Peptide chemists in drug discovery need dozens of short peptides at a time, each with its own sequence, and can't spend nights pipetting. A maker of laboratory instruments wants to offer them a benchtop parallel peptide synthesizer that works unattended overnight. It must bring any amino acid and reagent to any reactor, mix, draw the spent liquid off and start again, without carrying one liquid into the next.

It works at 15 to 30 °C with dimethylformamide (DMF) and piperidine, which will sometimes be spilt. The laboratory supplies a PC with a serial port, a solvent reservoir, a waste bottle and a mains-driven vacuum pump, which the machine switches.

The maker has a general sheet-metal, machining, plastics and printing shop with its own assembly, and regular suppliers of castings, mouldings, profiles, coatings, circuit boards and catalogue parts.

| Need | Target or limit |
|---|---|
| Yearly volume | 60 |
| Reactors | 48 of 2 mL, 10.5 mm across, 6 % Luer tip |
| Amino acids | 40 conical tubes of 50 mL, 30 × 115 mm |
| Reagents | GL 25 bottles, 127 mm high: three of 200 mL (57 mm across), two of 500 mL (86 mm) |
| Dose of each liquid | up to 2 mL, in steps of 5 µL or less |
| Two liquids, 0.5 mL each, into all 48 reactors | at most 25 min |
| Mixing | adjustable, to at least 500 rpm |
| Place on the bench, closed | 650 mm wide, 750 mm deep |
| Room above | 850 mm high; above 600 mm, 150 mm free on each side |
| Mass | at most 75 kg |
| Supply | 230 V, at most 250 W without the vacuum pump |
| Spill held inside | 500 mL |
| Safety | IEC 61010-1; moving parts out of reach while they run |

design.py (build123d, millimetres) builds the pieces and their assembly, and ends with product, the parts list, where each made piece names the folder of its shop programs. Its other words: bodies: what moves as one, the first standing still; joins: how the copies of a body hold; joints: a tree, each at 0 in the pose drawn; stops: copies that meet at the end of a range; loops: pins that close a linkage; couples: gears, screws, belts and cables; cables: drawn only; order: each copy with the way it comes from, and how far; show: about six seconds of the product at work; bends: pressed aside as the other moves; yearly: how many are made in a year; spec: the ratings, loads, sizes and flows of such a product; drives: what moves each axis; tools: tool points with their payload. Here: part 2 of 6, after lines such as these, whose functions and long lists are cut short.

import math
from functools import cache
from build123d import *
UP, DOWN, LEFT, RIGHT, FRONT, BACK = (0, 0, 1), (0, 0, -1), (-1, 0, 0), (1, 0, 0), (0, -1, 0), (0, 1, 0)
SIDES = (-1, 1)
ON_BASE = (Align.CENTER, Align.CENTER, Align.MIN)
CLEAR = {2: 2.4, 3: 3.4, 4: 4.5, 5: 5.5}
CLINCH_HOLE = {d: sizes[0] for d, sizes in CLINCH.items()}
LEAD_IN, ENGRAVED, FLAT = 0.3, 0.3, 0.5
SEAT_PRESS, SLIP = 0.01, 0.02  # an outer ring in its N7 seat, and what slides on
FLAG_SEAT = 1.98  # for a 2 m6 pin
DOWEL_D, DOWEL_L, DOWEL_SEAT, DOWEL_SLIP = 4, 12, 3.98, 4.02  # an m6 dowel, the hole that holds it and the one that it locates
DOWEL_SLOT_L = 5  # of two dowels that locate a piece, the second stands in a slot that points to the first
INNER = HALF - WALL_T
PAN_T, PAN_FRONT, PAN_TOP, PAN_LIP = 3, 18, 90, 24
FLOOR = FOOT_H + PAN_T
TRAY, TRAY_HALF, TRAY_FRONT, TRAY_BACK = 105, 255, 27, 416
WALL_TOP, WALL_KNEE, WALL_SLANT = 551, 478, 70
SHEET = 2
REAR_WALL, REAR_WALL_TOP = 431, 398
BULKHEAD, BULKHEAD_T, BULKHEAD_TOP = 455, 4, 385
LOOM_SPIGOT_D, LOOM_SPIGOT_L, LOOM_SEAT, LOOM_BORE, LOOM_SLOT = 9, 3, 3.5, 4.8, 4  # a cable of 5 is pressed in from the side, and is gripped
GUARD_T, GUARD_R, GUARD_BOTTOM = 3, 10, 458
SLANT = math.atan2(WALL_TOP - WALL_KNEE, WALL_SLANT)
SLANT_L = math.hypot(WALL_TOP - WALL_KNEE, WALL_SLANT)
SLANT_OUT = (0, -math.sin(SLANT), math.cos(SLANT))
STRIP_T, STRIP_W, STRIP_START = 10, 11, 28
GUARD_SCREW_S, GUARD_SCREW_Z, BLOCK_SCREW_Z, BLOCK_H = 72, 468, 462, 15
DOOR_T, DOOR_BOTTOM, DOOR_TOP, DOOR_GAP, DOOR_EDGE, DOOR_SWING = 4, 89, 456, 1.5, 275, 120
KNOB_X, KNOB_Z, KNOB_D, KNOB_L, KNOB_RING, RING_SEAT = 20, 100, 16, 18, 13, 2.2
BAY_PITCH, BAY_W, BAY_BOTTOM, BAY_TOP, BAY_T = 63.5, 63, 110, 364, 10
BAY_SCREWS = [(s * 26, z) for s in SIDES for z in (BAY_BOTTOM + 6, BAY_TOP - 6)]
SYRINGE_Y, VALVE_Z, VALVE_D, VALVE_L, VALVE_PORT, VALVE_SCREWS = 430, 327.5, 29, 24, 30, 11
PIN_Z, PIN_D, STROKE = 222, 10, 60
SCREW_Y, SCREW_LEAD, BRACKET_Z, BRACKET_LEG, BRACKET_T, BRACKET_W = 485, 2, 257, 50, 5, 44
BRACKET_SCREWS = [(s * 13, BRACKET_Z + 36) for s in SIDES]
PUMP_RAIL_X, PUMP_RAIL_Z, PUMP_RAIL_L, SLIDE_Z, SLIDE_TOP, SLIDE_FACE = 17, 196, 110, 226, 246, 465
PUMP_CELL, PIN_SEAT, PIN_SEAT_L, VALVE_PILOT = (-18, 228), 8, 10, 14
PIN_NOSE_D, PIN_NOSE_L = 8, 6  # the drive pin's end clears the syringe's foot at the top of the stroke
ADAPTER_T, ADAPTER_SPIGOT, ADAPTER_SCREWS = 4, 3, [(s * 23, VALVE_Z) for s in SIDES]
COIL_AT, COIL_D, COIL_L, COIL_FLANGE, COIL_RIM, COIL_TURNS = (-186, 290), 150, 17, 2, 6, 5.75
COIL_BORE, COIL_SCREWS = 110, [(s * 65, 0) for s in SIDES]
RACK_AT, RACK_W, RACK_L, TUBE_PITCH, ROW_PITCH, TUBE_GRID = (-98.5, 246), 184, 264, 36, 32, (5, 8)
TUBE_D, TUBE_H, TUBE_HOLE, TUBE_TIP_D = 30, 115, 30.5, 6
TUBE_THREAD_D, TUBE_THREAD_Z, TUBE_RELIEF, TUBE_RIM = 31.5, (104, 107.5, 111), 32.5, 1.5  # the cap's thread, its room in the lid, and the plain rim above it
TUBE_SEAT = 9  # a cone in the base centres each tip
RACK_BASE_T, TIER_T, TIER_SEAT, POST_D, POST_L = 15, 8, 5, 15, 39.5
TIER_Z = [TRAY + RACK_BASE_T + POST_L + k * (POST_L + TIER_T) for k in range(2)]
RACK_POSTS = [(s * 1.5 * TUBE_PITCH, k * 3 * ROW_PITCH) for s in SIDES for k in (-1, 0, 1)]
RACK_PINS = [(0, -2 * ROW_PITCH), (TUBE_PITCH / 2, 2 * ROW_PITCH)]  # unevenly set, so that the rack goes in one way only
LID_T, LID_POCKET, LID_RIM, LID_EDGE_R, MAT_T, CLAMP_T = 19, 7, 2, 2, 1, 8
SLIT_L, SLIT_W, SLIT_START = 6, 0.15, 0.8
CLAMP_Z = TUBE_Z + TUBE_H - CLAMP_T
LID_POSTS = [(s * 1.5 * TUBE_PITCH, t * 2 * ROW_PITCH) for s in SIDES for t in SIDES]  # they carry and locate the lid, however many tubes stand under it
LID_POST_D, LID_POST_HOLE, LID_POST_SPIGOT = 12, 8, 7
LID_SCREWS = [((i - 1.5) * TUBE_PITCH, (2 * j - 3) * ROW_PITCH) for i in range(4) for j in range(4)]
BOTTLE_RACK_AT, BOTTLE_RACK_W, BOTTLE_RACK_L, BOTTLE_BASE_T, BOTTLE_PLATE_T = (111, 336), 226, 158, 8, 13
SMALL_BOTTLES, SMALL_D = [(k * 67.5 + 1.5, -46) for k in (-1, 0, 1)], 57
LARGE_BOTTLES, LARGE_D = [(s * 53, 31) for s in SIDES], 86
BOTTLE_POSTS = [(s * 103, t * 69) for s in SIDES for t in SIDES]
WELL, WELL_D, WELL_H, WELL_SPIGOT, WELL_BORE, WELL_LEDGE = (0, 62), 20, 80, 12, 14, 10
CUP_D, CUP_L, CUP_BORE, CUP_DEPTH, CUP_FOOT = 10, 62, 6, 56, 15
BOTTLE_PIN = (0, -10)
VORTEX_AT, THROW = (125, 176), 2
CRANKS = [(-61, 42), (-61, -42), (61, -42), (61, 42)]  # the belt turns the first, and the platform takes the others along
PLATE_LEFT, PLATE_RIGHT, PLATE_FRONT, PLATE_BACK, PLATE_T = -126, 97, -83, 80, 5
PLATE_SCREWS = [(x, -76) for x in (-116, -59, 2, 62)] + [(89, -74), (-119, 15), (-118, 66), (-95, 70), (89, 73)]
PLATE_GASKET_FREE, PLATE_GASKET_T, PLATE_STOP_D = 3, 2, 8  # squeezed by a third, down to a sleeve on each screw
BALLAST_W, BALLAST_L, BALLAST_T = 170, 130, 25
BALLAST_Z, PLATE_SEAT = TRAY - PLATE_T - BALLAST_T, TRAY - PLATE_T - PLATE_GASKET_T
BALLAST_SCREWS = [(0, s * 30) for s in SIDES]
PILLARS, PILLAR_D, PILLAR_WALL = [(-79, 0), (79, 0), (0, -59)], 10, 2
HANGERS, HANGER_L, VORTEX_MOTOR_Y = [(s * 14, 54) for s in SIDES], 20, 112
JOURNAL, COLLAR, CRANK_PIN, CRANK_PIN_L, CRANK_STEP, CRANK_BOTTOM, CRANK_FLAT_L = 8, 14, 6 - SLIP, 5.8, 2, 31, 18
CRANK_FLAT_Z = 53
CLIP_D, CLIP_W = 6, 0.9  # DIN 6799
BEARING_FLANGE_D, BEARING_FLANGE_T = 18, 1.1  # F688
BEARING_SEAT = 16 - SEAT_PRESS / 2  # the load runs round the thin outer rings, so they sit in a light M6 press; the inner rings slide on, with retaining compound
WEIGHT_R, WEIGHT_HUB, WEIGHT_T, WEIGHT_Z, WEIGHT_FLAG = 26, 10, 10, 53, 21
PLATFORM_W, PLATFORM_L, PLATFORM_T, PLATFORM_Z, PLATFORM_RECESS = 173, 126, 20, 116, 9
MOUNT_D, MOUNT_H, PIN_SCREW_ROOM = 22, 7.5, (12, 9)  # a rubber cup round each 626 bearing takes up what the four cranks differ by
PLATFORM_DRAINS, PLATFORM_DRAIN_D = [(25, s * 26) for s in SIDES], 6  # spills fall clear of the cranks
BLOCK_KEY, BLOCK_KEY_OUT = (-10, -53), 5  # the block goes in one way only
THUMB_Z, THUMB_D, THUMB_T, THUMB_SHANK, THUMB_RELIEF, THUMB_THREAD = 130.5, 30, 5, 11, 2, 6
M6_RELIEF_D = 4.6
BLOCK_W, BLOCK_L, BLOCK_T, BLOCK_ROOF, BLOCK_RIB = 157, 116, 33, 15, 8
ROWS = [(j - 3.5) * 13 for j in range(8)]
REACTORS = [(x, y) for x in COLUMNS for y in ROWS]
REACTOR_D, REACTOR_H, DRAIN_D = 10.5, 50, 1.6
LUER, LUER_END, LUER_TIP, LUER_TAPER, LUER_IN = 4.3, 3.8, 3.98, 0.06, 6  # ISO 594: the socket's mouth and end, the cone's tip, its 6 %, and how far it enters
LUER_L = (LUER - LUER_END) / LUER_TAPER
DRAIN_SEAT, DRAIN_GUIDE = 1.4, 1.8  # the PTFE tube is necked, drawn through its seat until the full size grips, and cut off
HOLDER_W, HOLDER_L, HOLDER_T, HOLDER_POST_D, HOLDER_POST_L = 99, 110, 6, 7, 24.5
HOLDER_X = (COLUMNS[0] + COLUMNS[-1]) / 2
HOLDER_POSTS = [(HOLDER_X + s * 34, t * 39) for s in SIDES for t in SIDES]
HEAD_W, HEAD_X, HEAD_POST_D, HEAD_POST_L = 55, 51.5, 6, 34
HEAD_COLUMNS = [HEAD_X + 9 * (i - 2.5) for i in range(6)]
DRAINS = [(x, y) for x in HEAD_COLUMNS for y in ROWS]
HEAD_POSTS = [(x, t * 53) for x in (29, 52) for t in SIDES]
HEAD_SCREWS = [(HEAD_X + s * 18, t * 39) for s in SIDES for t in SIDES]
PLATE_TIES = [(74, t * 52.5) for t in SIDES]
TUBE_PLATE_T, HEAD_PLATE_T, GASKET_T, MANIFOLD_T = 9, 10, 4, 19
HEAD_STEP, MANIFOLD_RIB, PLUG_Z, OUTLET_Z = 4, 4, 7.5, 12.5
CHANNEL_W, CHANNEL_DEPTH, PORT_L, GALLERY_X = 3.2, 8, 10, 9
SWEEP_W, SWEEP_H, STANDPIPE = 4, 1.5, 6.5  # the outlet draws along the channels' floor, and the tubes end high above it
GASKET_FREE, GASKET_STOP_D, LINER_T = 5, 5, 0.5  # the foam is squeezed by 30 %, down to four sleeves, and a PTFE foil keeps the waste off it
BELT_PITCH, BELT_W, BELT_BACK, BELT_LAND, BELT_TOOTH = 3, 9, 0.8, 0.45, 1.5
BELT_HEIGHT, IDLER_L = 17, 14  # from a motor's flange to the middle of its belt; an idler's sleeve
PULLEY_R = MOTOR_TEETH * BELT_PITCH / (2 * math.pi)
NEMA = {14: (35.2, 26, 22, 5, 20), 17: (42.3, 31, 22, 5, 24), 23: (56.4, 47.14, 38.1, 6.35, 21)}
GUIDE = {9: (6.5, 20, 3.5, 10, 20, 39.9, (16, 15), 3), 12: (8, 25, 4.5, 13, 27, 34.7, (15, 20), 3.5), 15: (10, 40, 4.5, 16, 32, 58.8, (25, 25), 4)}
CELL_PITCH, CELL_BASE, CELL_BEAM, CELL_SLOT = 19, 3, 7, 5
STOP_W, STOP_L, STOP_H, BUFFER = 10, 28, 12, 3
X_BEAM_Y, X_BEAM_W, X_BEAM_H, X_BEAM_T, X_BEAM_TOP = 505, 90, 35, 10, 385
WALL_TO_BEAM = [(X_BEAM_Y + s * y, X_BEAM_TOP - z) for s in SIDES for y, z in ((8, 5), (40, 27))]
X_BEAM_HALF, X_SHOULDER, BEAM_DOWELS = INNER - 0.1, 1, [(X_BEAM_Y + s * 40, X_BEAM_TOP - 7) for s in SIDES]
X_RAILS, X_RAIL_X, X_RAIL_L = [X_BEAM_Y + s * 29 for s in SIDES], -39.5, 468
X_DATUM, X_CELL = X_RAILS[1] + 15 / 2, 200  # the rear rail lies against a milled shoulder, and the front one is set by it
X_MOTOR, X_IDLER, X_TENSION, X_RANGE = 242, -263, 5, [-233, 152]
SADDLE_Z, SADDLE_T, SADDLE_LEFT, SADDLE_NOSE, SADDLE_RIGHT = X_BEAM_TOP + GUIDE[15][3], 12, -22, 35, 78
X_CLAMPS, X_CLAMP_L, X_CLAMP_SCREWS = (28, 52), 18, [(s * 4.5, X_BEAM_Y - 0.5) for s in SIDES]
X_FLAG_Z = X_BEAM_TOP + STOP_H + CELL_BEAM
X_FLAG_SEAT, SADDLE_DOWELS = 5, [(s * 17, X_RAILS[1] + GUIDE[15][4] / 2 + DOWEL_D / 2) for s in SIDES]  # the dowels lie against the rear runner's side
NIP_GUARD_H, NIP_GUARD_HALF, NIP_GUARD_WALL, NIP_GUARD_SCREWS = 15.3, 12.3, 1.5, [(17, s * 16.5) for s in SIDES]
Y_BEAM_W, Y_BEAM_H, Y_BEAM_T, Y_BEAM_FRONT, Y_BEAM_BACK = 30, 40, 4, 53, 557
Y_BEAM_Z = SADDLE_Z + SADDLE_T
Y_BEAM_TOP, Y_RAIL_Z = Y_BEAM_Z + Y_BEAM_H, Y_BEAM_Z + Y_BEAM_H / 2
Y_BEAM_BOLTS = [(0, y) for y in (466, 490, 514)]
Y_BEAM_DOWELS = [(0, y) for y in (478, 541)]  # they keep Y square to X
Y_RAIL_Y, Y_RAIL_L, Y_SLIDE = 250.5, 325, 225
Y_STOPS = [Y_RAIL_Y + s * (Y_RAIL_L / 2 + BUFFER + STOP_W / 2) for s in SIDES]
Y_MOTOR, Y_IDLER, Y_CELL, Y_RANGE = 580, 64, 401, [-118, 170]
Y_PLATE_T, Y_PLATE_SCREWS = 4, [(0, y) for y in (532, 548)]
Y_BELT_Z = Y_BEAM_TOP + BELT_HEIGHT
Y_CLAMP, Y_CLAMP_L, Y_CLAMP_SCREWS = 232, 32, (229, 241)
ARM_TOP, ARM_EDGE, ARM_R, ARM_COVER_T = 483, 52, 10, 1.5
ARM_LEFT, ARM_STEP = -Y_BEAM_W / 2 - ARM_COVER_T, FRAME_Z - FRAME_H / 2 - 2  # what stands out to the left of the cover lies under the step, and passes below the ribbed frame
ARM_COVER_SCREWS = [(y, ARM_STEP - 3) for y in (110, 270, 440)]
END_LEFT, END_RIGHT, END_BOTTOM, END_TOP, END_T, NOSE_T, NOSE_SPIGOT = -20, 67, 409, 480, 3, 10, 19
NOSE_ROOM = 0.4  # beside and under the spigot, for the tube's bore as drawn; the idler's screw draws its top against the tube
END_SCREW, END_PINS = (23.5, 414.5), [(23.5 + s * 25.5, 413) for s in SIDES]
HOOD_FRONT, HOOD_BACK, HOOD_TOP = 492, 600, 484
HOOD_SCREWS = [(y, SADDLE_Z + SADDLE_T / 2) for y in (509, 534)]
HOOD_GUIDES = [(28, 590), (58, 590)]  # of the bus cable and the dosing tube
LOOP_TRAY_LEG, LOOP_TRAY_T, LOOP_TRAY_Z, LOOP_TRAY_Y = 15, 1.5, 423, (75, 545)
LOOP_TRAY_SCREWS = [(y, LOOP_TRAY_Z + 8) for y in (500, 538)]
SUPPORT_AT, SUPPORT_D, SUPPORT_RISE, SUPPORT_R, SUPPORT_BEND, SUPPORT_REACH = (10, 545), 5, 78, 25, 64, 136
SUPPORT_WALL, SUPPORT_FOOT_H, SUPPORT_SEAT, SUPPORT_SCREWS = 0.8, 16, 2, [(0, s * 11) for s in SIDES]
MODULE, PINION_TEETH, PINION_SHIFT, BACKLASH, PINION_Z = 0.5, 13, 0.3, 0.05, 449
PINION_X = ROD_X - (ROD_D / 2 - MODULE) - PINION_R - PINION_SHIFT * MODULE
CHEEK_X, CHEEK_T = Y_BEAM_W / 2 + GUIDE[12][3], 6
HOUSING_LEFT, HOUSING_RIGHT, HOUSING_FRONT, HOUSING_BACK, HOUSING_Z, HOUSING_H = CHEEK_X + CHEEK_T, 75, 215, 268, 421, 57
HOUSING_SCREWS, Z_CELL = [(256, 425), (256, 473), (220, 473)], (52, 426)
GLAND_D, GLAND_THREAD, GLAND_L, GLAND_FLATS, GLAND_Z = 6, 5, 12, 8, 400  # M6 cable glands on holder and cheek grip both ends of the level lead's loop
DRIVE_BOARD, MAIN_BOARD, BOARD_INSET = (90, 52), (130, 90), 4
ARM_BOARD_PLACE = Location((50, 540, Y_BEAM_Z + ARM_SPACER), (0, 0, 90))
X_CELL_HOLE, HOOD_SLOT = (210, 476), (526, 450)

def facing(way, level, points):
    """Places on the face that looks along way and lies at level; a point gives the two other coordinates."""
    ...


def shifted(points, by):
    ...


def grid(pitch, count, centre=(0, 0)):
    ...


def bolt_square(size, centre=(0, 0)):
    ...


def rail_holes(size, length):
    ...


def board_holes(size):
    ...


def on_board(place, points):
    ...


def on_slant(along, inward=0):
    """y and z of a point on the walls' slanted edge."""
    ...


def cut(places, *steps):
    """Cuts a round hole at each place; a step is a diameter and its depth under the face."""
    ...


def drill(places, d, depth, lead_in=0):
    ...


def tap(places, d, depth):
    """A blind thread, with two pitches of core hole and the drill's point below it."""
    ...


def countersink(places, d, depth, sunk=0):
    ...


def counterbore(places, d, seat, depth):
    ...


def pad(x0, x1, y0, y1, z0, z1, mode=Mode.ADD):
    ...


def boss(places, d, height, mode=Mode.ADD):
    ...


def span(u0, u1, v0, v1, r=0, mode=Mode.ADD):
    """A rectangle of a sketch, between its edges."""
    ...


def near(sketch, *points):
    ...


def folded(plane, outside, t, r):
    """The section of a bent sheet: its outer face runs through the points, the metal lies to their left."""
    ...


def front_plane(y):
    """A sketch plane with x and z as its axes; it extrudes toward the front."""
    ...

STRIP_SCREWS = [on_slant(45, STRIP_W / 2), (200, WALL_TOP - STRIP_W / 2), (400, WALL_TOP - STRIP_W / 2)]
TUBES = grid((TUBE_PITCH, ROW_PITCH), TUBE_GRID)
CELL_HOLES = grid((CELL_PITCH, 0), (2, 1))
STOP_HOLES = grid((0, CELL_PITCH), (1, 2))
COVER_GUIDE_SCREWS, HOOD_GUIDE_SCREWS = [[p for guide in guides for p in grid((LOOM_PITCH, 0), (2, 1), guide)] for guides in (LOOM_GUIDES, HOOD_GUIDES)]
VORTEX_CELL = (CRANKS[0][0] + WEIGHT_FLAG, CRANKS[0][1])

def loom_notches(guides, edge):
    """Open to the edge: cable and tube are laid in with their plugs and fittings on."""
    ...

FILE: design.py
def make_guard_strip():
    with BuildPart() as strip:
        with BuildSketch(Plane.YZ):
            inner_knee = on_slant(SLANT_L - STRIP_W * math.tan(SLANT / 2), STRIP_W)
            Polygon(on_slant(STRIP_START), on_slant(STRIP_START, STRIP_W), inner_knee, (REAR_WALL - 1, WALL_TOP - STRIP_W), (REAR_WALL - 1, WALL_TOP), (WALL_SLANT, WALL_TOP), align=None)
            with Locations(*STRIP_SCREWS):
                Circle(1.5, mode=Mode.SUBTRACT)
        extrude(amount=STRIP_T / 2, both=True)
        drill([Plane((0, *on_slant(GUARD_SCREW_S)), z_dir=SLANT_OUT).location], 3, STRIP_W)
    return strip.part


def make_guard_block():
    with BuildPart() as block:
        with BuildSketch(Plane.YZ):
            span(0, STRIP_T, 0, BLOCK_H)
        extrude(amount=STRIP_T / 2, both=True)
        drill(facing(RIGHT, STRIP_T / 2, [(STRIP_T / 2, BLOCK_SCREW_Z - GUARD_BOTTOM)]), 3, STRIP_T)
        drill(facing(FRONT, 0, [(0, GUARD_SCREW_Z - GUARD_BOTTOM)]), 3, STRIP_T)
    return block.part


def make_door():
    with BuildPart() as door:
        with BuildSketch(Plane.XZ):
            span(DOOR_GAP / 2, DOOR_EDGE, DOOR_BOTTOM, DOOR_TOP, 2)
            with Locations((KNOB_X, KNOB_Z)):
                Circle(CLEAR[4] / 2, mode=Mode.SUBTRACT)
        extrude(amount=DOOR_T / 2, both=True)
    return door.part


def make_door_knob():
    r = KNOB_D / 2
    with BuildPart() as knob:
        with BuildSketch(Plane.XZ):
            Polygon((0, 0), (r, 0), (r, KNOB_L - 1), (r - 1, KNOB_L), (0, KNOB_L), align=None)
            span(r - 1, r, KNOB_RING - RING_SEAT / 2, KNOB_RING + RING_SEAT / 2, mode=Mode.SUBTRACT)  # seat of the grip ring
        revolve(axis=Axis.Z)
        tap(facing(DOWN, 0, [(0, 0)]), 4, 8)
    return knob.part


# ---------------------------------------------------------------- syringe pumps

def make_blank_plate():
    with BuildPart() as plate:
        with BuildSketch(front_plane(BULKHEAD)):
            span(-BAY_W / 2, BAY_W / 2, BAY_BOTTOM, BAY_TOP, 1)
            with Locations(*BAY_SCREWS):
                Circle(CLEAR[4] / 2, mode=Mode.SUBTRACT)
        extrude(amount=BAY_T)
    return plate.part


def make_pump_plate():
    with BuildPart() as plate:
        add(make_blank_plate())
        with BuildSketch(front_plane(BULKHEAD)):
            SlotCenterPoint((0, PIN_Z - STROKE / 2), (0, PIN_Z), PIN_D + 1)
        extrude(amount=BAY_T, mode=Mode.SUBTRACT)
        drill(facing(BACK, BULKHEAD, [(0, VALVE_Z)]), VALVE_PILOT, BAY_T)  # one reamed bore centres both the valve and its motor
        drill(facing(BACK, BULKHEAD, grid((2 * VALVE_SCREWS, 0), (2, 1), (0, VALVE_Z))), 2, BAY_T)
        tap(facing(BACK, BULKHEAD, [(PUMP_RAIL_X, PUMP_RAIL_Z + z) for z in rail_holes(9, PUMP_RAIL_L)] + shifted(CELL_HOLES, PUMP_CELL)), 3, 6)
        tap(facing(BACK, BULKHEAD, ADAPTER_SCREWS), 3, 7)
        tap(facing(BACK, BULKHEAD, BRACKET_SCREWS), 4, 6)
    return plate.part


def make_pump_bracket():
    with BuildPart() as bracket:
        with BuildSketch(Plane.YZ):
            span(0, BRACKET_LEG, 0, BRACKET_T)
            span(0, BRACKET_T, 0, BRACKET_LEG)
        extrude(amount=BRACKET_W / 2, both=True)
        drill(facing(DOWN, 0, [(0, SCREW_Y - BULKHEAD)]), NEMA[17][2] + 0.1, BRACKET_T)
        drill(facing(DOWN, 0, bolt_square(17, (0, SCREW_Y - BULKHEAD))), CLEAR[3], BRACKET_T)
        drill(facing(FRONT, 0, shifted(BRACKET_SCREWS, (0, -BRACKET_Z))), CLEAR[4], BRACKET_T)
    return bracket.part


SLIDE_SCREWS = grid(GUIDE[9][6][::-1], (2, 2), (PUMP_RAIL_X, SLIDE_Z))
NUT_SCREWS = grid((0, 16), (1, 2), (0, SCREW_Y))
SLIDE_BACK, SLIDE_SEAT = SLIDE_FACE + 33, SLIDE_FACE + 17.5


def make_pump_slide():
    with BuildPart() as slide:
        with BuildSketch(front_plane(SLIDE_BACK)):
            span(-23, 29, PIN_Z - PIN_D, SLIDE_TOP, 2)
        extrude(amount=SLIDE_BACK - SLIDE_FACE)
        counterbore(facing(BACK, SLIDE_BACK, SLIDE_SCREWS), 3, SLIDE_BACK - SLIDE_SEAT, SLIDE_BACK - SLIDE_FACE)
        drill(facing(UP, SLIDE_TOP, [(0, SCREW_Y)]), 10.4, SLIDE_TOP - PIN_Z + PIN_D)
        tap(facing(UP, SLIDE_TOP, NUT_SCREWS), 3, 6)
        drill(facing(FRONT, SLIDE_FACE, [(0, PIN_Z)]), PIN_SEAT, PIN_SEAT_L + 1, LEAD_IN)
        cut(facing(FRONT, SLIDE_FACE, [PUMP_CELL]), (FLAG_SEAT, 0), (FLAG_SEAT, 10), (0, 10.6))
    return slide.part


def make_drive_pin():
    length, r = SLIDE_FACE - SYRINGE_Y - 3, PIN_SEAT / 2 + 0.02
    with BuildPart() as pin:
        with BuildSketch(Plane.XZ):
            Polygon((0, -PIN_SEAT_L), (r - LEAD_IN, -PIN_SEAT_L), (r, 2 * LEAD_IN - PIN_SEAT_L), (r, 0), (PIN_D / 2, 0), (PIN_D / 2, length - PIN_NOSE_L),
                    (PIN_NOSE_D / 2, length - PIN_NOSE_L), (PIN_NOSE_D / 2, length), (0, length), align=None)
        revolve(axis=Axis.Z)
        tap(facing(UP, length, [(0, 0)]), 3, 8)
    return pin.part


def make_valve_adapter():
    with BuildPart() as adapter:
        with BuildSketch():
            RectangleRounded(56, 36, 3)
        extrude(amount=ADAPTER_T)
        boss(facing(UP, ADAPTER_T, [(0, 0)]), VALVE_PILOT - 0.03, ADAPTER_SPIGOT)
        drill(facing(DOWN, 0, [(0, 0)]), NEMA[14][2] + 0.02, 2.2, LEAD_IN)
        drill(facing(DOWN, 0, [(0, 0)]), 8, ADAPTER_T + ADAPTER_SPIGOT)
        drill(facing(UP, ADAPTER_T, shifted(ADAPTER_SCREWS, (0, -VALVE_Z))), CLEAR[3], ADAPTER_T)
        countersink(facing(UP, ADAPTER_T, bolt_square(14)), 3, ADAPTER_T)
    return adapter.part


def make_coil_spool():
    with BuildPart() as spool:
        Cylinder(COIL_D / 2, COIL_L, align=ON_BASE)
        boss(facing(UP, COIL_L, [(0, 0)]), COIL_D + 2 * COIL_RIM, COIL_FLANGE)
        drill(facing(DOWN, 0, [(0, 0)]), COIL_BORE, COIL_L + COIL_FLANGE)
        counterbore(facing(UP, COIL_L + COIL_FLANGE, COIL_SCREWS), 4, 7, COIL_L + COIL_FLANGE)
    return spool.part


# ---------------------------------------------------------------- racks

def make_rack_base():
    with BuildPart() as base:
        with BuildSketch():
            RectangleRounded(RACK_W, RACK_L, 6)
        extrude(amount=RACK_BASE_T)
        drill(facing(UP, RACK_BASE_T, RACK_POSTS), 5, RACK_BASE_T)
        drill(facing(UP, RACK_BASE_T, RACK_PINS), 6.3, RACK_BASE_T)
        cut(facing(UP, RACK_BASE_T, TUBES), (TUBE_SEAT, 0), (0, TUBE_SEAT / 2))
    return base.part


def make_rack_tier():
    with BuildPart() as tier:
        with BuildSketch():
            RectangleRounded(RACK_W, RACK_L, 6)
            with Locations(*TUBES):
                Circle(TUBE_HOLE / 2, mode=Mode.SUBTRACT)
        extrude(amount=TIER_T)
        counterbore(facing(UP, TIER_T, RACK_POSTS), 5, TIER_SEAT, TIER_T)
        drill(facing(UP, TIER_T, LID_POSTS), CLEAR[4], TIER_T)
    return tier.part


def make_rack_post():
    with BuildPart() as post:
        with BuildSketch(Plane.XZ):
            span(CLEAR[5] / 2, POST_D / 2, 0, POST_L)
        revolve(axis=Axis.Z)
    return post.part


def make_lid_post():
    shoulder, r = CLAMP_Z - TIER_Z[1] - TIER_T, LID_POST_HOLE / 2 - 0.2
    with BuildPart() as post:
        with BuildSketch(Plane.XZ):
            Polygon((0, 0), (LID_POST_D / 2, 0), (LID_POST_D / 2, shoulder), (r, shoulder), (r, shoulder + LID_POST_SPIGOT - 3), (r - 2, shoulder + LID_POST_SPIGOT), (0, shoulder + LID_POST_SPIGOT), align=None)
        revolve(axis=Axis.Z)
        tap(facing(DOWN, 0, [(0, 0)]), 4, 9.5)
    return post.part


def make_rack_lid():
    with BuildPart() as lid:
        with BuildSketch():
            RectangleRounded(RACK_W, RACK_L, 6)
        extrude(amount=LID_T)
        fillet(lid.edges().group_by(Axis.Z)[-1], LID_EDGE_R)
        with BuildSketch():
            RectangleRounded(RACK_W - 2 * LID_RIM, RACK_L - 2 * LID_RIM, 6.5)
        extrude(amount=LID_POCKET, mode=Mode.SUBTRACT)
        cut(facing(UP, LID_T, TUBES), (14, 0), (5, 4.5), (5, LID_T))  # funnels for the needle
        countersink(facing(UP, LID_T, LID_SCREWS), 4, LID_T)
    return lid.part


def lid_insert():
    with BuildSketch() as outline:
        RectangleRounded(RACK_W - 2 * LID_RIM - 0.4, RACK_L - 2 * LID_RIM - 0.4, 6.5)
    return outline.sketch


def make_septum_mat():
    with BuildPart() as mat:
        extrude(lid_insert(), amount=MAT_T)
        with BuildSketch():  # cross slits that wipe the needle and close behind it
            with Locations(*TUBES):
                Rectangle(SLIT_L, SLIT_W)
                Rectangle(SLIT_W, SLIT_L)
                Circle(SLIT_START / 2)  # the beam starts in a pinhole
        extrude(amount=MAT_T, mode=Mode.SUBTRACT)
        drill(facing(UP, MAT_T, LID_SCREWS), CLEAR[4], MAT_T)
    return mat.part


def make_septum_clamp():
    cone = CLAMP_T - TUBE_RIM - (TUBE_RELIEF - TUBE_HOLE) / 2
    with BuildPart() as clamp:
        extrude(lid_insert(), amount=CLAMP_T)
        cut(facing(DOWN, 0, TUBES), (TUBE_RELIEF, 0), (TUBE_RELIEF, cone), (TUBE_HOLE, CLAMP_T - TUBE_RIM), (TUBE_HOLE, CLAMP_T))  # a cone leads each rim in
        drill(facing(DOWN, 0, LID_POSTS), LID_POST_HOLE, CLAMP_T, 0.5)
        drill(facing(DOWN, 0, LID_SCREWS), 4, CLAMP_T)
    return clamp.part


def make_bottle_base():
    with BuildPart() as base:
        with BuildSketch():
            RectangleRounded(BOTTLE_RACK_W, BOTTLE_RACK_L, 6)
        extrude(amount=BOTTLE_BASE_T)
        drill(facing(UP, BOTTLE_BASE_T, BOTTLE_POSTS), 4, BOTTLE_BASE_T)
        drill(facing(UP, BOTTLE_BASE_T, [BOTTLE_PIN]), 6.3, BOTTLE_BASE_T)
        drill(facing(UP, BOTTLE_BASE_T, [WELL]), WELL_D + 0.5, BOTTLE_BASE_T)
    return base.part


def make_bottle_plate():
    with BuildPart() as plate:
        with BuildSketch():
            RectangleRounded(BOTTLE_RACK_W, BOTTLE_RACK_L, 6)
            for d, points in ((SMALL_D, SMALL_BOTTLES), (LARGE_D, LARGE_BOTTLES), (WELL_D, [WELL])):
                with Locations(*points):
                    Circle((d + 1) / 2, mode=Mode.SUBTRACT)
        extrude(amount=BOTTLE_PLATE_T)
        countersink(facing(UP, BOTTLE_PLATE_T, BOTTLE_POSTS), 4, BOTTLE_PLATE_T)
    return plate.part


def make_wash_well():
    """It catches what flows over the cup's rim, and drains it."""
    spigot, deck = WELL_SPIGOT / 2 + 0.03, TRAY - PAN_TOP
    with BuildPart() as well:
        with BuildSketch(Plane.XZ):
            Polygon((0, -deck), (spigot - 0.5, -deck), (spigot, 1 - deck), (spigot, 0), (WELL_D / 2, 0), (WELL_D / 2, WELL_H), (0, WELL_H), align=None)
        revolve(axis=Axis.Z)
        ledge = WELL_H - WELL_LEDGE
        cut(facing(UP, WELL_H, [(0, 0)]), (WELL_BORE, 0), (WELL_BORE, ledge), (WELL_BORE - 2, ledge), (WELL_BORE - 2, ledge + 3), (0, ledge + 3 + 0.3 * (WELL_BORE - 2)))
        cut(facing(DOWN, -deck, [(0, 0)]), (6, 0), (6, PORT_L + 1.5), (5, PORT_L + 1.5), (5, deck + WELL_LEDGE))
    return well.part


def make_wash_cup():
    """A narrow blind bore: the solvent that the needle gives rises round it, and washes its outside."""
    with BuildPart() as cup:
        Cylinder(CUP_D / 2, CUP_L, align=ON_BASE)
        with BuildSketch():  # the foot centres it in the well, and the waste runs down its flats
            Circle(WELL_BORE / 2 - 0.1)
            Rectangle(CUP_D + 0.4, WELL_BORE, mode=Mode.INTERSECT)
        extrude(amount=CUP_FOOT)
        cut(facing(UP, CUP_L, [(0, 0)]), (CUP_BORE, 0), (CUP_BORE, CUP_DEPTH), (0, CUP_DEPTH + 0.3 * CUP_BORE))
    return cup.part


# ---------------------------------------------------------------- vortexer

def make_vortex_plate():
    with BuildPart() as plate:
        with BuildSketch():
            span(PLATE_LEFT, PLATE_RIGHT, PLATE_FRONT, PLATE_BACK, 6)
            with Locations(*CRANKS):
                Circle(COLLAR / 2 + 0.4, mode=Mode.SUBTRACT)
        extrude(amount=PLATE_T)
        countersink(facing(UP, PLATE_T, PLATE_SCREWS), 4, PLATE_T)
        countersink(facing(UP, PLATE_T, BALLAST_SCREWS), 5, PLATE_T)
    return plate.part


def make_plate_gasket():
    with BuildPart() as gasket:
        with BuildSketch():
            span(PLATE_LEFT, PLATE_RIGHT, PLATE_FRONT, PLATE_BACK, 6)
            RectangleRounded(BALLAST_W + 3, BALLAST_L + 3, 8, mode=Mode.SUBTRACT)
            with Locations(*PLATE_SCREWS):
                Circle(PLATE_STOP_D / 2, mode=Mode.SUBTRACT)
        extrude(amount=PLATE_GASKET_FREE)
    return gasket.part


def make_ballast():
    with BuildPart() as ballast:
        with BuildSketch():
            RectangleRounded(BALLAST_W, BALLAST_L, 7)
        extrude(amount=BALLAST_T)
        seat, recess = BEARING_SEAT, BEARING_FLANGE_D + 0.5  # of F688 bearings and their flanges
        cut(facing(UP, BALLAST_T, CRANKS) + facing(DOWN, 0, CRANKS), (recess, 0), (recess, BEARING_FLANGE_T), (seat + 2 * LEAD_IN, BEARING_FLANGE_T), (seat, BEARING_FLANGE_T + LEAD_IN))
        drill(facing(UP, BALLAST_T, CRANKS), seat, BALLAST_T)
        tap(facing(UP, BALLAST_T, BALLAST_SCREWS), 5, 9)
        tap(facing(DOWN, 0, PILLARS + HANGERS), 5, 12)
        tap(facing(DOWN, 0, shifted(CELL_HOLES, VORTEX_CELL)), 3, 6)
    return ballast.part


def sleeve(d, bore, length):
    with BuildPart() as tube:
        with BuildSketch():
            Circle(d / 2)
            Circle(bore / 2, mode=Mode.SUBTRACT)
        extrude(amount=length)
    return tube.part


def make_pillar():
    return sleeve(PILLAR_D, PILLAR_D - 2 * PILLAR_WALL, BALLAST_Z - FLOOR)


def make_hanger():
    return sleeve(PILLAR_D, PILLAR_D - 2 * PILLAR_WALL, HANGER_L)


def make_vortex_motor_plate():
    with BuildPart() as plate:
        with BuildSketch():
            span(-23, 23, HANGERS[0][1] - 11, VORTEX_MOTOR_Y + 22, 3)
            with Locations((0, VORTEX_MOTOR_Y)):
                Circle((NEMA[17][2] + 0.2) / 2, mode=Mode.SUBTRACT)
            with Locations(*bolt_square(17, (0, VORTEX_MOTOR_Y))):
                Circle(CLEAR[3] / 2, mode=Mode.SUBTRACT)
            with Locations(*HANGERS):  # the belt is tensioned in these
                SlotCenterToCenter(6, CLEAR[5], rotation=90, mode=Mode.SUBTRACT)
        extrude(amount=PAN_T)
    return plate.part


CRANK_SHOULDER = TRAY - PLATE_T
CRANK_SEAT = PLATFORM_Z - CRANK_SHOULDER


def make_crank():
    """z = 0 is the shoulder that rests on the upper bearing."""
    r, bottom, clip, hub = JOURNAL / 2, CRANK_BOTTOM - CRANK_SHOULDER, -BALLAST_T, CRANK_FLAT_Z - CRANK_SHOULDER
    shaft = r - SLIP / 2
    with BuildPart() as crank:
        with BuildSketch(Plane.XZ):
            Polygon((0, bottom), (shaft - 0.5, bottom), (shaft, bottom + 0.5), (shaft, clip - CLIP_W), (CLIP_D / 2, clip - CLIP_W), (CLIP_D / 2, clip), (shaft, clip), (shaft, 0),
                    (r + 1, 0), (r + 1, 1), (COLLAR / 2, 1), (COLLAR / 2, CRANK_SEAT - CRANK_STEP), (0, CRANK_SEAT - CRANK_STEP), align=None)
        revolve(axis=Axis.Z)
        boss([Pos(-THROW, 0, CRANK_SEAT - CRANK_STEP)], 9, CRANK_STEP)
        boss([Pos(-THROW, 0, CRANK_SEAT)], CRANK_PIN, CRANK_PIN_L)
        chamfer(crank.edges().group_by(Axis.Z)[-1], LEAD_IN)
        tap(facing(UP, CRANK_SEAT + CRANK_PIN_L, [(-THROW, 0)]), 3, 9)
        pad(-r, FLAT - r, -r, r, hub - CRANK_FLAT_L / 2, hub + CRANK_FLAT_L / 2, Mode.SUBTRACT)  # flat for the counterweight and the pulley
    return crank.part


def make_counterweight():
    with BuildPart() as weight:
        with BuildSketch():
            Circle(WEIGHT_R)
            span(-WEIGHT_R, 0, -WEIGHT_R, WEIGHT_R, mode=Mode.SUBTRACT)
            Circle(WEIGHT_HUB)
        extrude(amount=WEIGHT_T)
        drill(facing(UP, WEIGHT_T, [(0, 0)]), JOURNAL, WEIGHT_T)
        drill(facing(UP, WEIGHT_T, [(WEIGHT_FLAG, 0)]), FLAG_SEAT, WEIGHT_T)
        drill(facing(LEFT, -WEIGHT_HUB, [(0, WEIGHT_T / 2)]), 4, WEIGHT_HUB)
    return weight.part


def make_platform():
    with BuildPart() as platform:
        with BuildSketch():
            RectangleRounded(PLATFORM_W, PLATFORM_L, 6)
        extrude(amount=PLATFORM_T)
        with BuildSketch(Plane.XY.offset(PLATFORM_T)):
            span(-BLOCK_W / 2, BLOCK_W / 2 + 0.4, -BLOCK_L / 2 - 0.2, BLOCK_L / 2 + 0.2, 4.5)
        extrude(amount=-PLATFORM_RECESS, mode=Mode.SUBTRACT)
        drill(facing(DOWN, 0, CRANKS), MOUNT_D, MOUNT_H, 0.8)  # blind, so that no spill reaches a bearing
        drill(facing(DOWN, 0, CRANKS), *PIN_SCREW_ROOM)
        drill(facing(DOWN, 0, PLATFORM_DRAINS), PLATFORM_DRAIN_D, PLATFORM_T)
        drill(facing(DOWN, 0, [BLOCK_KEY]), DOWEL_SEAT, PLATFORM_T - PLATFORM_RECESS)
        drill(facing(RIGHT, PLATFORM_W / 2, [(0, THUMB_Z - PLATFORM_Z)]), THUMB_THREAD, (PLATFORM_W - BLOCK_W) / 2)
    return platform.part


def make_thumb_screw():
    r, shank, neck = THUMB_D / 2, THUMB_THREAD / 2, M6_RELIEF_D / 2
    with BuildPart() as screw_head:
        with BuildSketch(Plane.XZ):
            Polygon((0, -THUMB_SHANK), (shank - 0.6, -THUMB_SHANK), (shank, 0.6 - THUMB_SHANK), (shank, -THUMB_RELIEF), (neck, -THUMB_RELIEF), (neck, 0),
                    (r - 0.5, 0), (r, 0.5), (r, THUMB_T - 0.5), (r - 0.5, THUMB_T), (0, THUMB_T), align=None)
        revolve(axis=Axis.Z)
    return screw_head.part


# ---------------------------------------------------------------- reactor block and suction head

DRAIN_WINDOW = [HEAD_X + 7 * (i - 2.5) for i in range(6)]


def make_reactor_block():
    with BuildPart() as block:
        with BuildSketch():
            RectangleRounded(BLOCK_W, BLOCK_L, 5)
        extrude(amount=BLOCK_T)
        halves = (-48, -BLOCK_RIB / 2), (BLOCK_RIB / 2, 48)
        with BuildSketch():  # room for the drain tubes, on both sides of the rib that takes the thumb screw
            for half in halves:
                span(3 - BLOCK_W / 2, BLOCK_W / 2 - 3, *half, 4.5)
        extrude(amount=BLOCK_T - BLOCK_ROOF, mode=Mode.SUBTRACT)
        with BuildSketch():
            for half in halves:
                span(DRAIN_WINDOW[0] - 3, DRAIN_WINDOW[-1] + 3, *half, 4.5)
        extrude(amount=BLOCK_T, mode=Mode.SUBTRACT)
        cut(facing(UP, BLOCK_T, REACTORS), (LUER, 0), (LUER_END, LUER_L), (DRAIN_SEAT, LUER_L + 0.3 * (LUER_END - DRAIN_SEAT)))
        drill(facing(DOWN, BLOCK_T - BLOCK_ROOF, REACTORS), DRAIN_SEAT, BLOCK_ROOF, LEAD_IN)
        drill(facing(DOWN, 0, [BLOCK_KEY]), DOWEL_D + 1, BLOCK_KEY_OUT + 2, 0.5)
        drill(facing(UP, BLOCK_T, HOLDER_POSTS), CLEAR[3], BLOCK_ROOF)
        countersink(facing(DOWN, 0, HEAD_POSTS), 3, BLOCK_T)
    return block.part

def make_reactor_holder():
    with BuildPart() as holder:
        with BuildSketch():
            with Locations((HOLDER_X, 0)):
                RectangleRounded(HOLDER_W, HOLDER_L, 4)
        extrude(amount=HOLDER_T)
        drill(facing(UP, HOLDER_T, REACTORS), REACTOR_D + 0.3, HOLDER_T)
        drill(facing(UP, HOLDER_T, HOLDER_POSTS), CLEAR[3], HOLDER_T)
    return holder.part


def tapped_post(d, length, lower, upper):
    with BuildPart() as post:
        Cylinder(d / 2, length, align=ON_BASE)
        tap(facing(DOWN, 0, [(0, 0)]), 3, lower)
        tap(facing(UP, length, [(0, 0)]), 3, upper)
    return post.part


def make_holder_post():
    return tapped_post(HOLDER_POST_D, HOLDER_POST_L, 11, 8)


def make_head_post():
    return tapped_post(HEAD_POST_D, HEAD_POST_L, 9, 9)


def head_outline(inset=0):
    with BuildSketch() as outline:
        with Locations((HEAD_X, 0)):
            RectangleRounded(HEAD_W - 2 * inset, BLOCK_L - 2 * inset, 1)
    return outline.sketch


def make_tube_plate():
    with BuildPart() as plate:
        extrude(head_outline(), amount=TUBE_PLATE_T)
        drill(facing(DOWN, 0, DRAINS), DRAIN_GUIDE, TUBE_PLATE_T, LEAD_IN)
        drill(facing(UP, TUBE_PLATE_T, HEAD_SCREWS + PLATE_TIES), CLEAR[3], TUBE_PLATE_T)
        countersink(facing(UP, TUBE_PLATE_T, HEAD_POSTS), 3, TUBE_PLATE_T)
    return plate.part


def make_head_plate():
    with BuildPart() as plate:
        extrude(head_outline(2), amount=HEAD_STEP)
        extrude(Pos(0, 0, HEAD_STEP) * head_outline(), amount=HEAD_PLATE_T - HEAD_STEP)
        drill(facing(DOWN, 0, DRAINS), DRAIN_SEAT, HEAD_PLATE_T, LEAD_IN)
        drill(facing(DOWN, 0, PLATE_TIES), 3, HEAD_PLATE_T)
        drill(facing(UP, HEAD_PLATE_T, HEAD_SCREWS), CLEAR[3], HEAD_PLATE_T)
    return plate.part


def make_head_gasket():
    with BuildPart() as gasket:
        extrude(head_outline(0.3), amount=GASKET_FREE)
        drill(facing(UP, GASKET_FREE, DRAINS), 3.6, GASKET_FREE)
        drill(facing(UP, GASKET_FREE, HEAD_SCREWS), GASKET_STOP_D, GASKET_FREE)
    return gasket.part


def make_head_liner():
    with BuildPart() as liner:
        extrude(head_outline(0.3), amount=LINER_T)
        drill(facing(UP, LINER_T, DRAINS), DRAIN_D, LINER_T)
        drill(facing(UP, LINER_T, HEAD_SCREWS), GASKET_STOP_D + 0.2, LINER_T)
    return liner.part


def make_manifold():
    right = HEAD_X + HEAD_W / 2
    with BuildPart() as manifold:
        extrude(head_outline(), amount=MANIFOLD_T)
        pad(right - HEAD_W, right, -10, 10, MANIFOLD_T, MANIFOLD_T + MANIFOLD_RIB)
        with BuildSketch():
            with Locations(*[(HEAD_X, y) for y in ROWS]):
                SlotCenterToCenter(HEAD_COLUMNS[-1] - HEAD_COLUMNS[0], CHANNEL_W)
            with Locations(*[(HEAD_X + s * GALLERY_X, 0) for s in SIDES]):
                SlotCenterToCenter(ROWS[-1] - ROWS[0], CHANNEL_W, rotation=90)
        extrude(amount=CHANNEL_DEPTH, mode=Mode.SUBTRACT)
        pad(HEAD_X - GALLERY_X, HEAD_X + GALLERY_X, -SWEEP_W / 2, SWEEP_W / 2, 0, SWEEP_H, Mode.SUBTRACT)  # the only way to the riser
        cut(facing(DOWN, 0, [(HEAD_X, 0)]), (4, 0), (4, OUTLET_Z), (0, OUTLET_Z + 1.2))
        cut(facing(RIGHT, right, [(0, OUTLET_Z)]), (6, 0), (6, PORT_L + 1.5), (5, PORT_L + 1.5), (5, HEAD_W / 2 + 2), (0, HEAD_W / 2 + 3.5))
        tap(facing(FRONT, -BLOCK_L / 2, [(x, PLUG_Z) for x in HEAD_COLUMNS]), 6, PORT_L + 3)  # they open into the front channel, to rinse it
        tap(facing(DOWN, 0, HEAD_SCREWS), 3, 9)
    return manifold.part


# ---------------------------------------------------------------- X axis

X_RAIL_SCREWS = [(X_RAIL_X + x, y) for y in X_RAILS for x in rail_holes(15, X_RAIL_L)]
X_CELL_SCREWS = shifted(STOP_HOLES, (X_CELL, X_RAILS[0]))
NIP_GUARDS = [Pos(X_IDLER, X_BEAM_Y, X_BEAM_TOP), Location((X_MOTOR, X_BEAM_Y, X_BEAM_TOP), (0, 0, 180))]
SADDLE_SCREWS = [p for y in X_RAILS for p in grid(GUIDE[15][6], (2, 2), (0, y))]
ARM_BOARD_SCREWS = [(p.position.X, p.position.Y) for p in on_board(ARM_BOARD_PLACE, board_holes(DRIVE_BOARD))]


def x_beam_section():
    """As extruded: the top is faced down to the rails' seat."""
    front, back = X_BEAM_Y - X_BEAM_W / 2, X_BEAM_Y + X_BEAM_W / 2
    with BuildSketch() as section:
        span(front, back, X_BEAM_TOP - X_BEAM_H, X_BEAM_TOP + X_SHOULDER)
        span(front + X_BEAM_T, back - X_BEAM_T, X_BEAM_TOP - X_BEAM_H, X_BEAM_TOP - X_BEAM_T, mode=Mode.SUBTRACT)
    return section.sketch


def make_x_beam():
    with BuildPart() as beam:
        extrude(Plane.YZ * x_beam_section(), amount=X_BEAM_HALF, both=True)
        pad(-INNER, INNER, BULKHEAD, X_DATUM, X_BEAM_TOP, X_BEAM_TOP + X_SHOULDER, Mode.SUBTRACT)
        tap(facing(UP, X_BEAM_TOP, X_RAIL_SCREWS + X_CELL_SCREWS) + [guard * Pos(*p, 0) for guard in NIP_GUARDS for p in NIP_GUARD_SCREWS], 3, 6)
        drill(facing(UP, X_BEAM_TOP, [(X_MOTOR, X_BEAM_Y)]), NEMA[23][2] + 0.1, X_BEAM_T)
        drill(facing(UP, X_BEAM_TOP, bolt_square(23, (X_MOTOR, X_BEAM_Y))), 5, X_BEAM_T)
        with BuildSketch(Plane((X_IDLER, X_BEAM_Y, X_BEAM_TOP))):  # the belt is tensioned here
            SlotCenterToCenter(X_TENSION, CLEAR[5])
        extrude(amount=-X_BEAM_T, mode=Mode.SUBTRACT)
        drill(facing(UP, X_BEAM_TOP, [X_CELL_HOLE]), 8, X_BEAM_T)
        for s in SIDES:
            tap(facing((s, 0, 0), s * X_BEAM_HALF, WALL_TO_BEAM), 5, 11)
            cut(facing((s, 0, 0), s * X_BEAM_HALF, BEAM_DOWELS), (DOWEL_SEAT, 0), (DOWEL_SEAT, 10), (0, 11.2))
    return beam.part


def make_nip_guard():
    """It covers a wheel of the X belt, which leaves along +x through two slots too narrow for a finger."""
    inside, roof = NIP_GUARD_HALF - NIP_GUARD_WALL, NIP_GUARD_H - NIP_GUARD_WALL
    with BuildPart() as guard:
        with BuildSketch():
            span(-13.5, 16, -NIP_GUARD_HALF, NIP_GUARD_HALF, 2)
        extrude(amount=NIP_GUARD_H)
        for s in SIDES:
            pad(0, 22, s * (NIP_GUARD_HALF + 0.3), s * 20.7, 0, 3)
            pad(0, 14, s * inside, s * 20.7, 0, 3)
        pad(-12, 12, -inside, inside, 0, roof, Mode.SUBTRACT)
        for s in SIDES:
            pad(0, 16, s * 5, s * inside, 0, roof, Mode.SUBTRACT)
        with BuildSketch():  # the idler's screw is reached here
            SlotCenterToCenter(X_TENSION, 10.5)
        extrude(amount=NIP_GUARD_H, mode=Mode.SUBTRACT)
        countersink(facing(UP, 3, NIP_GUARD_SCREWS), 3, 3)
    return guard.part


def make_stop_block():
    with BuildPart() as block:
        with BuildSketch():
            RectangleRounded(STOP_W, STOP_L, 0.5)
        extrude(amount=STOP_H)
        counterbore(facing(UP, STOP_H, STOP_HOLES), 3, 4, STOP_H)
    return block.part


def make_saddle():
    with BuildPart() as saddle:
        with BuildSketch() as outline:
            front, waist, back = X_RAILS[0] - 18, X_RAILS[1] + 23, HOOD_BACK - 12
            corners = [(SADDLE_LEFT, front), (SADDLE_NOSE, front), (SADDLE_NOSE, HOOD_FRONT), (SADDLE_RIGHT, HOOD_FRONT), (SADDLE_RIGHT, back), (23, back), (23, waist), (SADDLE_LEFT, waist)]
            Polygon(*corners, align=None)
            fillet(outline.vertices(), 4.5)
            with Locations(*[p for x in X_CLAMPS for p in shifted(X_CLAMP_SCREWS, (x, 0))]):
                Circle(CLEAR[3] / 2, mode=Mode.SUBTRACT)
        extrude(amount=SADDLE_T)
        counterbore(facing(UP, SADDLE_T, SADDLE_SCREWS), 3, 3.5, SADDLE_T)
        drill(facing(UP, SADDLE_T, Y_BEAM_BOLTS), 5, SADDLE_T)
        drill(facing(UP, SADDLE_T, Y_BEAM_DOWELS + SADDLE_DOWELS), DOWEL_SEAT, SADDLE_T)
        drill(facing(UP, SADDLE_T, ARM_BOARD_SCREWS), 3, SADDLE_T)
        hood = shifted(HOOD_SCREWS, (0, -SADDLE_Z))
        tap(facing(LEFT, SADDLE_LEFT, hood) + facing(RIGHT, SADDLE_RIGHT, hood), 3, 5)
        cut(facing(RIGHT, SADDLE_NOSE, [(X_RAILS[0], X_FLAG_Z - SADDLE_Z)]), (FLAG_SEAT, 0), (FLAG_SEAT, X_FLAG_SEAT), (0, X_FLAG_SEAT + 0.6))
    return saddle.part


def belt_slot(length):
    """The toothed slot that grips a belt: its pitch line is the x axis, its teeth point to +y."""
    with BuildSketch() as slot:
        span(-length / 2, length / 2, -BELT_BACK, BELT_LAND)
        with Locations(*grid((BELT_PITCH, 0), (int(length / BELT_PITCH / 2) * 2, 1), (0, BELT_LAND))):
            Polygon((-1, 0), (1, 0), (0.6, BELT_TOOTH - BELT_LAND + 0.1), (-0.6, BELT_TOOTH - BELT_LAND + 0.1), align=None)
    return slot.sketch


X_BELT_Z = X_BEAM_TOP - X_BEAM_T + BELT_HEIGHT


def make_x_belt_clamp():
    """z = 0 is the face that the saddle closes; y = 0 lies between the belt's runs."""
    with BuildPart() as clamp:
        with BuildSketch():
            span(-X_CLAMP_L / 2, X_CLAMP_L / 2, -12, 4.5, 1)
        extrude(amount=X_BEAM_TOP + 0.7 - SADDLE_Z)
        extrude(Pos(0, -PULLEY_R) * belt_slot(X_CLAMP_L + 0.5), amount=SADDLE_Z - X_BELT_Z + BELT_W / 2, dir=DOWN, mode=Mode.SUBTRACT)
        drill(facing(UP, 0, shifted(X_CLAMP_SCREWS, (0, -X_BEAM_Y))), 2.3, 12)
    return clamp.part


# ---------------------------------------------------------------- Y axis

Y_RAIL_SCREWS = [(Y_RAIL_Y + y, Y_RAIL_Z) for y in rail_holes(12, Y_RAIL_L)]
Y_STOP_SCREWS = [p for y in Y_STOPS for p in shifted(STOP_HOLES, (y, Y_RAIL_Z))]
CHEEK_SCREWS = grid(GUIDE[12][6], (2, 2), (Y_SLIDE, Y_RAIL_Z))
NOSE_FACE = Y_BEAM_FRONT - NOSE_T


def make_y_beam():
    with BuildPart() as beam:
        with BuildSketch(front_plane(Y_BEAM_BACK)):
            with Locations((0, Y_RAIL_Z)):
                Rectangle(Y_BEAM_W, Y_BEAM_H)
                Rectangle(Y_BEAM_W - 2 * Y_BEAM_T, Y_BEAM_H - 2 * Y_BEAM_T, mode=Mode.SUBTRACT)
        extrude(amount=Y_BEAM_BACK - Y_BEAM_FRONT)
        drill(facing(RIGHT, Y_BEAM_W / 2, Y_RAIL_SCREWS + Y_STOP_SCREWS) + facing(LEFT, -Y_BEAM_W / 2, ARM_COVER_SCREWS), 3, Y_BEAM_T)
        counterbore(facing(UP, Y_BEAM_TOP, Y_BEAM_BOLTS), 5, Y_BEAM_T, Y_BEAM_H)  # the heads pass the upper wall and clamp the lower
        drill(facing(DOWN, Y_BEAM_Z, Y_BEAM_DOWELS[:1]), DOWEL_SLIP, Y_BEAM_T, LEAD_IN)
        with BuildSketch(Plane((*Y_BEAM_DOWELS[1], Y_BEAM_Z))):
            SlotOverall(DOWEL_SLOT_L, DOWEL_SLIP, rotation=90)
        extrude(amount=Y_BEAM_T, mode=Mode.SUBTRACT)
        chamfer(beam.faces().sort_by(Axis.Z)[0].inner_wires().sort_by(Axis.Y)[-1].edges(), LEAD_IN)
        drill(facing(UP, Y_BEAM_TOP, [(0, Y_IDLER)]), CLEAR[5], Y_BEAM_T)
        drill(facing(UP, Y_BEAM_TOP, Y_PLATE_SCREWS), 4, Y_BEAM_T)
        drill(facing(UP, Y_BEAM_TOP, shifted(CELL_HOLES, (0, Y_CELL))), 3, Y_BEAM_T)
    return beam.part


def make_beam_nose():
    with BuildPart() as nose:
        with BuildSketch(front_plane(Y_BEAM_FRONT)) as outline:
            Polygon((-Y_BEAM_W / 2, END_BOTTOM + 0.5), (54, END_BOTTOM + 0.5), (54, END_BOTTOM + 12), (Y_BEAM_W / 2, Y_BEAM_TOP), (-Y_BEAM_W / 2, Y_BEAM_TOP), align=None)
            fillet(outline.vertices(), 1)
        extrude(amount=NOSE_T)
        with BuildSketch(front_plane(Y_BEAM_FRONT)):
            half = Y_BEAM_W / 2 - Y_BEAM_T - NOSE_ROOM
            span(-half, half, Y_BEAM_Z + Y_BEAM_T + NOSE_ROOM, Y_BEAM_TOP - Y_BEAM_T, 2)
        extrude(amount=-NOSE_SPIGOT)
        tap(facing(UP, Y_BEAM_TOP - Y_BEAM_T, [(0, Y_IDLER)]), 5, 14)
        drill(facing(FRONT, NOSE_FACE, [END_SCREW]), 4, NOSE_T)
        tap(facing(FRONT, NOSE_FACE, END_PINS), 2, 6)
    return nose.part


def make_end_plate():
    with BuildPart() as plate:
        with BuildSketch(front_plane(NOSE_FACE)):
            span(END_LEFT, END_RIGHT, END_BOTTOM, END_TOP, 3)
            span(END_LEFT - 5, ARM_LEFT, ARM_STEP, END_TOP + 5, 1, Mode.SUBTRACT)
            with Locations(END_SCREW):
                Circle(CLEAR[4] / 2, mode=Mode.SUBTRACT)
            with Locations(*END_PINS):
                Circle(CLEAR[2] / 2, mode=Mode.SUBTRACT)
        extrude(amount=END_T)
    return plate.part


def make_y_motor_plate():
    with BuildPart() as plate:
        with BuildSketch():
            span(-21.5, 21.5, Y_PLATE_SCREWS[0][1] - 10, Y_MOTOR + 21.5, 3)
            with Locations((0, Y_MOTOR)):
                Circle((NEMA[17][2] + 0.2) / 2, mode=Mode.SUBTRACT)
            with Locations(*bolt_square(17, (0, Y_MOTOR))):
                Circle(CLEAR[3] / 2, mode=Mode.SUBTRACT)
            with Locations(*Y_PLATE_SCREWS):  # the belt is tensioned in these
                SlotCenterToCenter(4, CLEAR[4], rotation=90, mode=Mode.SUBTRACT)
        extrude(amount=Y_PLATE_T)
    return plate.part


def make_y_belt_clamp():
    """Its origin lies on the beam's middle, at the height of the belt's."""
    with BuildPart() as clamp:
        pad(-1, CHEEK_X, -Y_CLAMP_L / 2, Y_CLAMP_L / 2, -7, 6)
        pad(-1, 1, -5, 5, Y_BEAM_TOP + CELL_BASE + 1.5 - Y_BELT_Z, -7)
        extrude(Location((PULLEY_R, 0, -BELT_W / 2), (0, 0, 90)) * belt_slot(Y_CLAMP_L + 0.5), amount=12, dir=UP, mode=Mode.SUBTRACT)
        drill(facing(RIGHT, CHEEK_X, [(y - Y_CLAMP, 0) for y in Y_CLAMP_SCREWS]), 2.3, 13)
    return clamp.part


def make_arm_cover():
    with BuildPart() as cover:
        extrude(folded(front_plane(HOOD_FRONT - 1), [(ARM_EDGE, ARM_TOP), (ARM_LEFT, ARM_TOP), (ARM_LEFT, Y_BEAM_Z + 2)], ARM_COVER_T, ARM_R), amount=HOOD_FRONT - 1 - NOSE_FACE - 0.5, dir=FRONT)
        drill(facing(LEFT, ARM_LEFT, ARM_COVER_SCREWS), CLEAR[3], ARM_COVER_T)
    return cover.part


def make_arm_hood():
    left, right = SADDLE_LEFT - SHEET, SADDLE_RIGHT + SHEET
    with BuildPart() as hood:
        extrude(folded(front_plane(HOOD_BACK), [(right, SADDLE_Z + 1), (right, HOOD_TOP), (left, HOOD_TOP), (left, SADDLE_Z + 1)], SHEET, SHEET), amount=HOOD_BACK - HOOD_FRONT, dir=FRONT)
        drill(facing(LEFT, left, HOOD_SCREWS) + facing(RIGHT, right, HOOD_SCREWS), CLEAR[3], SHEET)
        with BuildSketch(Plane.YZ.offset(right)):  # the carriage's cables enter here
            with Locations(HOOD_SLOT):
                SlotOverall(46, 12)
        extrude(amount=-SHEET, mode=Mode.SUBTRACT)
        drill(facing(UP, HOOD_TOP, [SUPPORT_AT]), LOOM_SPIGOT_D + 0.5, SHEET)
        extrude(Pos(0, 0, HOOD_TOP) * loom_notches(HOOD_GUIDES, HOOD_BACK), amount=SHEET, dir=DOWN, mode=Mode.SUBTRACT)
        drill(facing(UP, HOOD_TOP, HOOD_GUIDE_SCREWS) + facing(RIGHT, right, LOOP_TRAY_SCREWS), CLINCH_HOLE[3], SHEET)
        drill(facing(UP, HOOD_TOP, shifted(SUPPORT_SCREWS, SUPPORT_AT)), CLEAR[3], SHEET)
    return hood.part


def make_loop_tray():
    """The channel that the lower run of the carriage's cables rolls in; the middle of its back lies on the x axis."""
    half, screws = LOOP_TRAY_LEG / 2, shifted(LOOP_TRAY_SCREWS, (0, -LOOP_TRAY_Z))
    with BuildPart() as tray:
        with BuildSketch(Plane.YZ.offset(LOOP_TRAY_Y[0])):
            span(-half, half, 0, LOOP_TRAY_LEG)
            span(LOOP_TRAY_T - half, half - LOOP_TRAY_T, LOOP_TRAY_T, LOOP_TRAY_LEG, mode=Mode.SUBTRACT)
        extrude(amount=LOOP_TRAY_Y[1] - LOOP_TRAY_Y[0])
        counterbore(facing(FRONT, -half, screws), 3, LOOP_TRAY_T, LOOP_TRAY_LEG)  # the heads pass the outer wall
    return tray.part


def make_support_foot():
    with BuildPart() as foot:
        with BuildSketch():
            RectangleRounded(16, 32, 3)
        extrude(amount=SUPPORT_FOOT_H)
        drill(facing(UP, SUPPORT_FOOT_H, [(0, 0)]), SUPPORT_D + 0.1, SUPPORT_FOOT_H - SUPPORT_SEAT, LEAD_IN)
        drill(facing(DOWN, 0, [(0, 0)]), SUPPORT_D - 2 * SUPPORT_WALL, SUPPORT_SEAT + 1, LEAD_IN)
        tap(facing(DOWN, 0, SUPPORT_SCREWS), 3, 8)
        drill(facing(LEFT, -8, [(0, SUPPORT_FOOT_H / 2)]), 3, 8)
    return foot.part


SUPPORT_WAY = Vector(UP).rotate(Axis.Y, SUPPORT_BEND)
SUPPORT_KNEE = Vector(SUPPORT_R * (1 - SUPPORT_WAY.Z), 0, SUPPORT_RISE + SUPPORT_R * SUPPORT_WAY.X)


def make_tube_support():
    with BuildPart() as support:
        with BuildSketch():
            Circle(SUPPORT_D / 2)
            Circle(SUPPORT_D / 2 - SUPPORT_WALL, mode=Mode.SUBTRACT)
        sweep(path=Wire([Edge.make_line((0, 0, 0), (0, 0, SUPPORT_RISE)), Edge.make_tangent_arc((0, 0, SUPPORT_RISE), UP, SUPPORT_KNEE), Edge.make_line(SUPPORT_KNEE, SUPPORT_KNEE + SUPPORT_WAY * SUPPORT_REACH)]))
    return support.part


# ---------------------------------------------------------------- Z axis

HOUSING_TOP_Z = HOUSING_Z + HOUSING_H
Z_MOTOR_SCREWS = bolt_square(17, (PINION_X, PINION_Z))
PINION_BEARING = HOUSING_FRONT + 8


def make_carriage_cheek():
    front, bottom = HOUSING_FRONT - GLAND_D, HOUSING_Z - 3
    with BuildPart() as cheek:
        with BuildSketch(Plane.YZ.offset(CHEEK_X)) as outline:
            corners = [(HOUSING_FRONT + GLAND_D, bottom), (HOUSING_BACK - 0.5, bottom), (HOUSING_BACK - 0.5, HOUSING_TOP_Z), (front, HOUSING_TOP_Z)]
            Polygon(*corners, (front, GLAND_Z), (HOUSING_FRONT + GLAND_D, GLAND_Z), align=None)
            fillet(near(outline, *corners), 2)
            with Locations((HOUSING_FRONT, GLAND_Z)):  # the lug for the level lead's gland
                Circle(GLAND_D)
        extrude(amount=CHEEK_T)
        countersink(facing(RIGHT, HOUSING_LEFT, CHEEK_SCREWS), 3, CHEEK_T, sunk=1)
        countersink(facing(RIGHT, HOUSING_LEFT, [(y, Y_BELT_Z) for y in Y_CLAMP_SCREWS]), 3, CHEEK_T)
        drill(facing(RIGHT, HOUSING_LEFT, HOUSING_SCREWS), 4, CHEEK_T)
        drill(facing(RIGHT, HOUSING_LEFT, [(HOUSING_FRONT, GLAND_Z)]), GLAND_D, CHEEK_T)
    return cheek.part
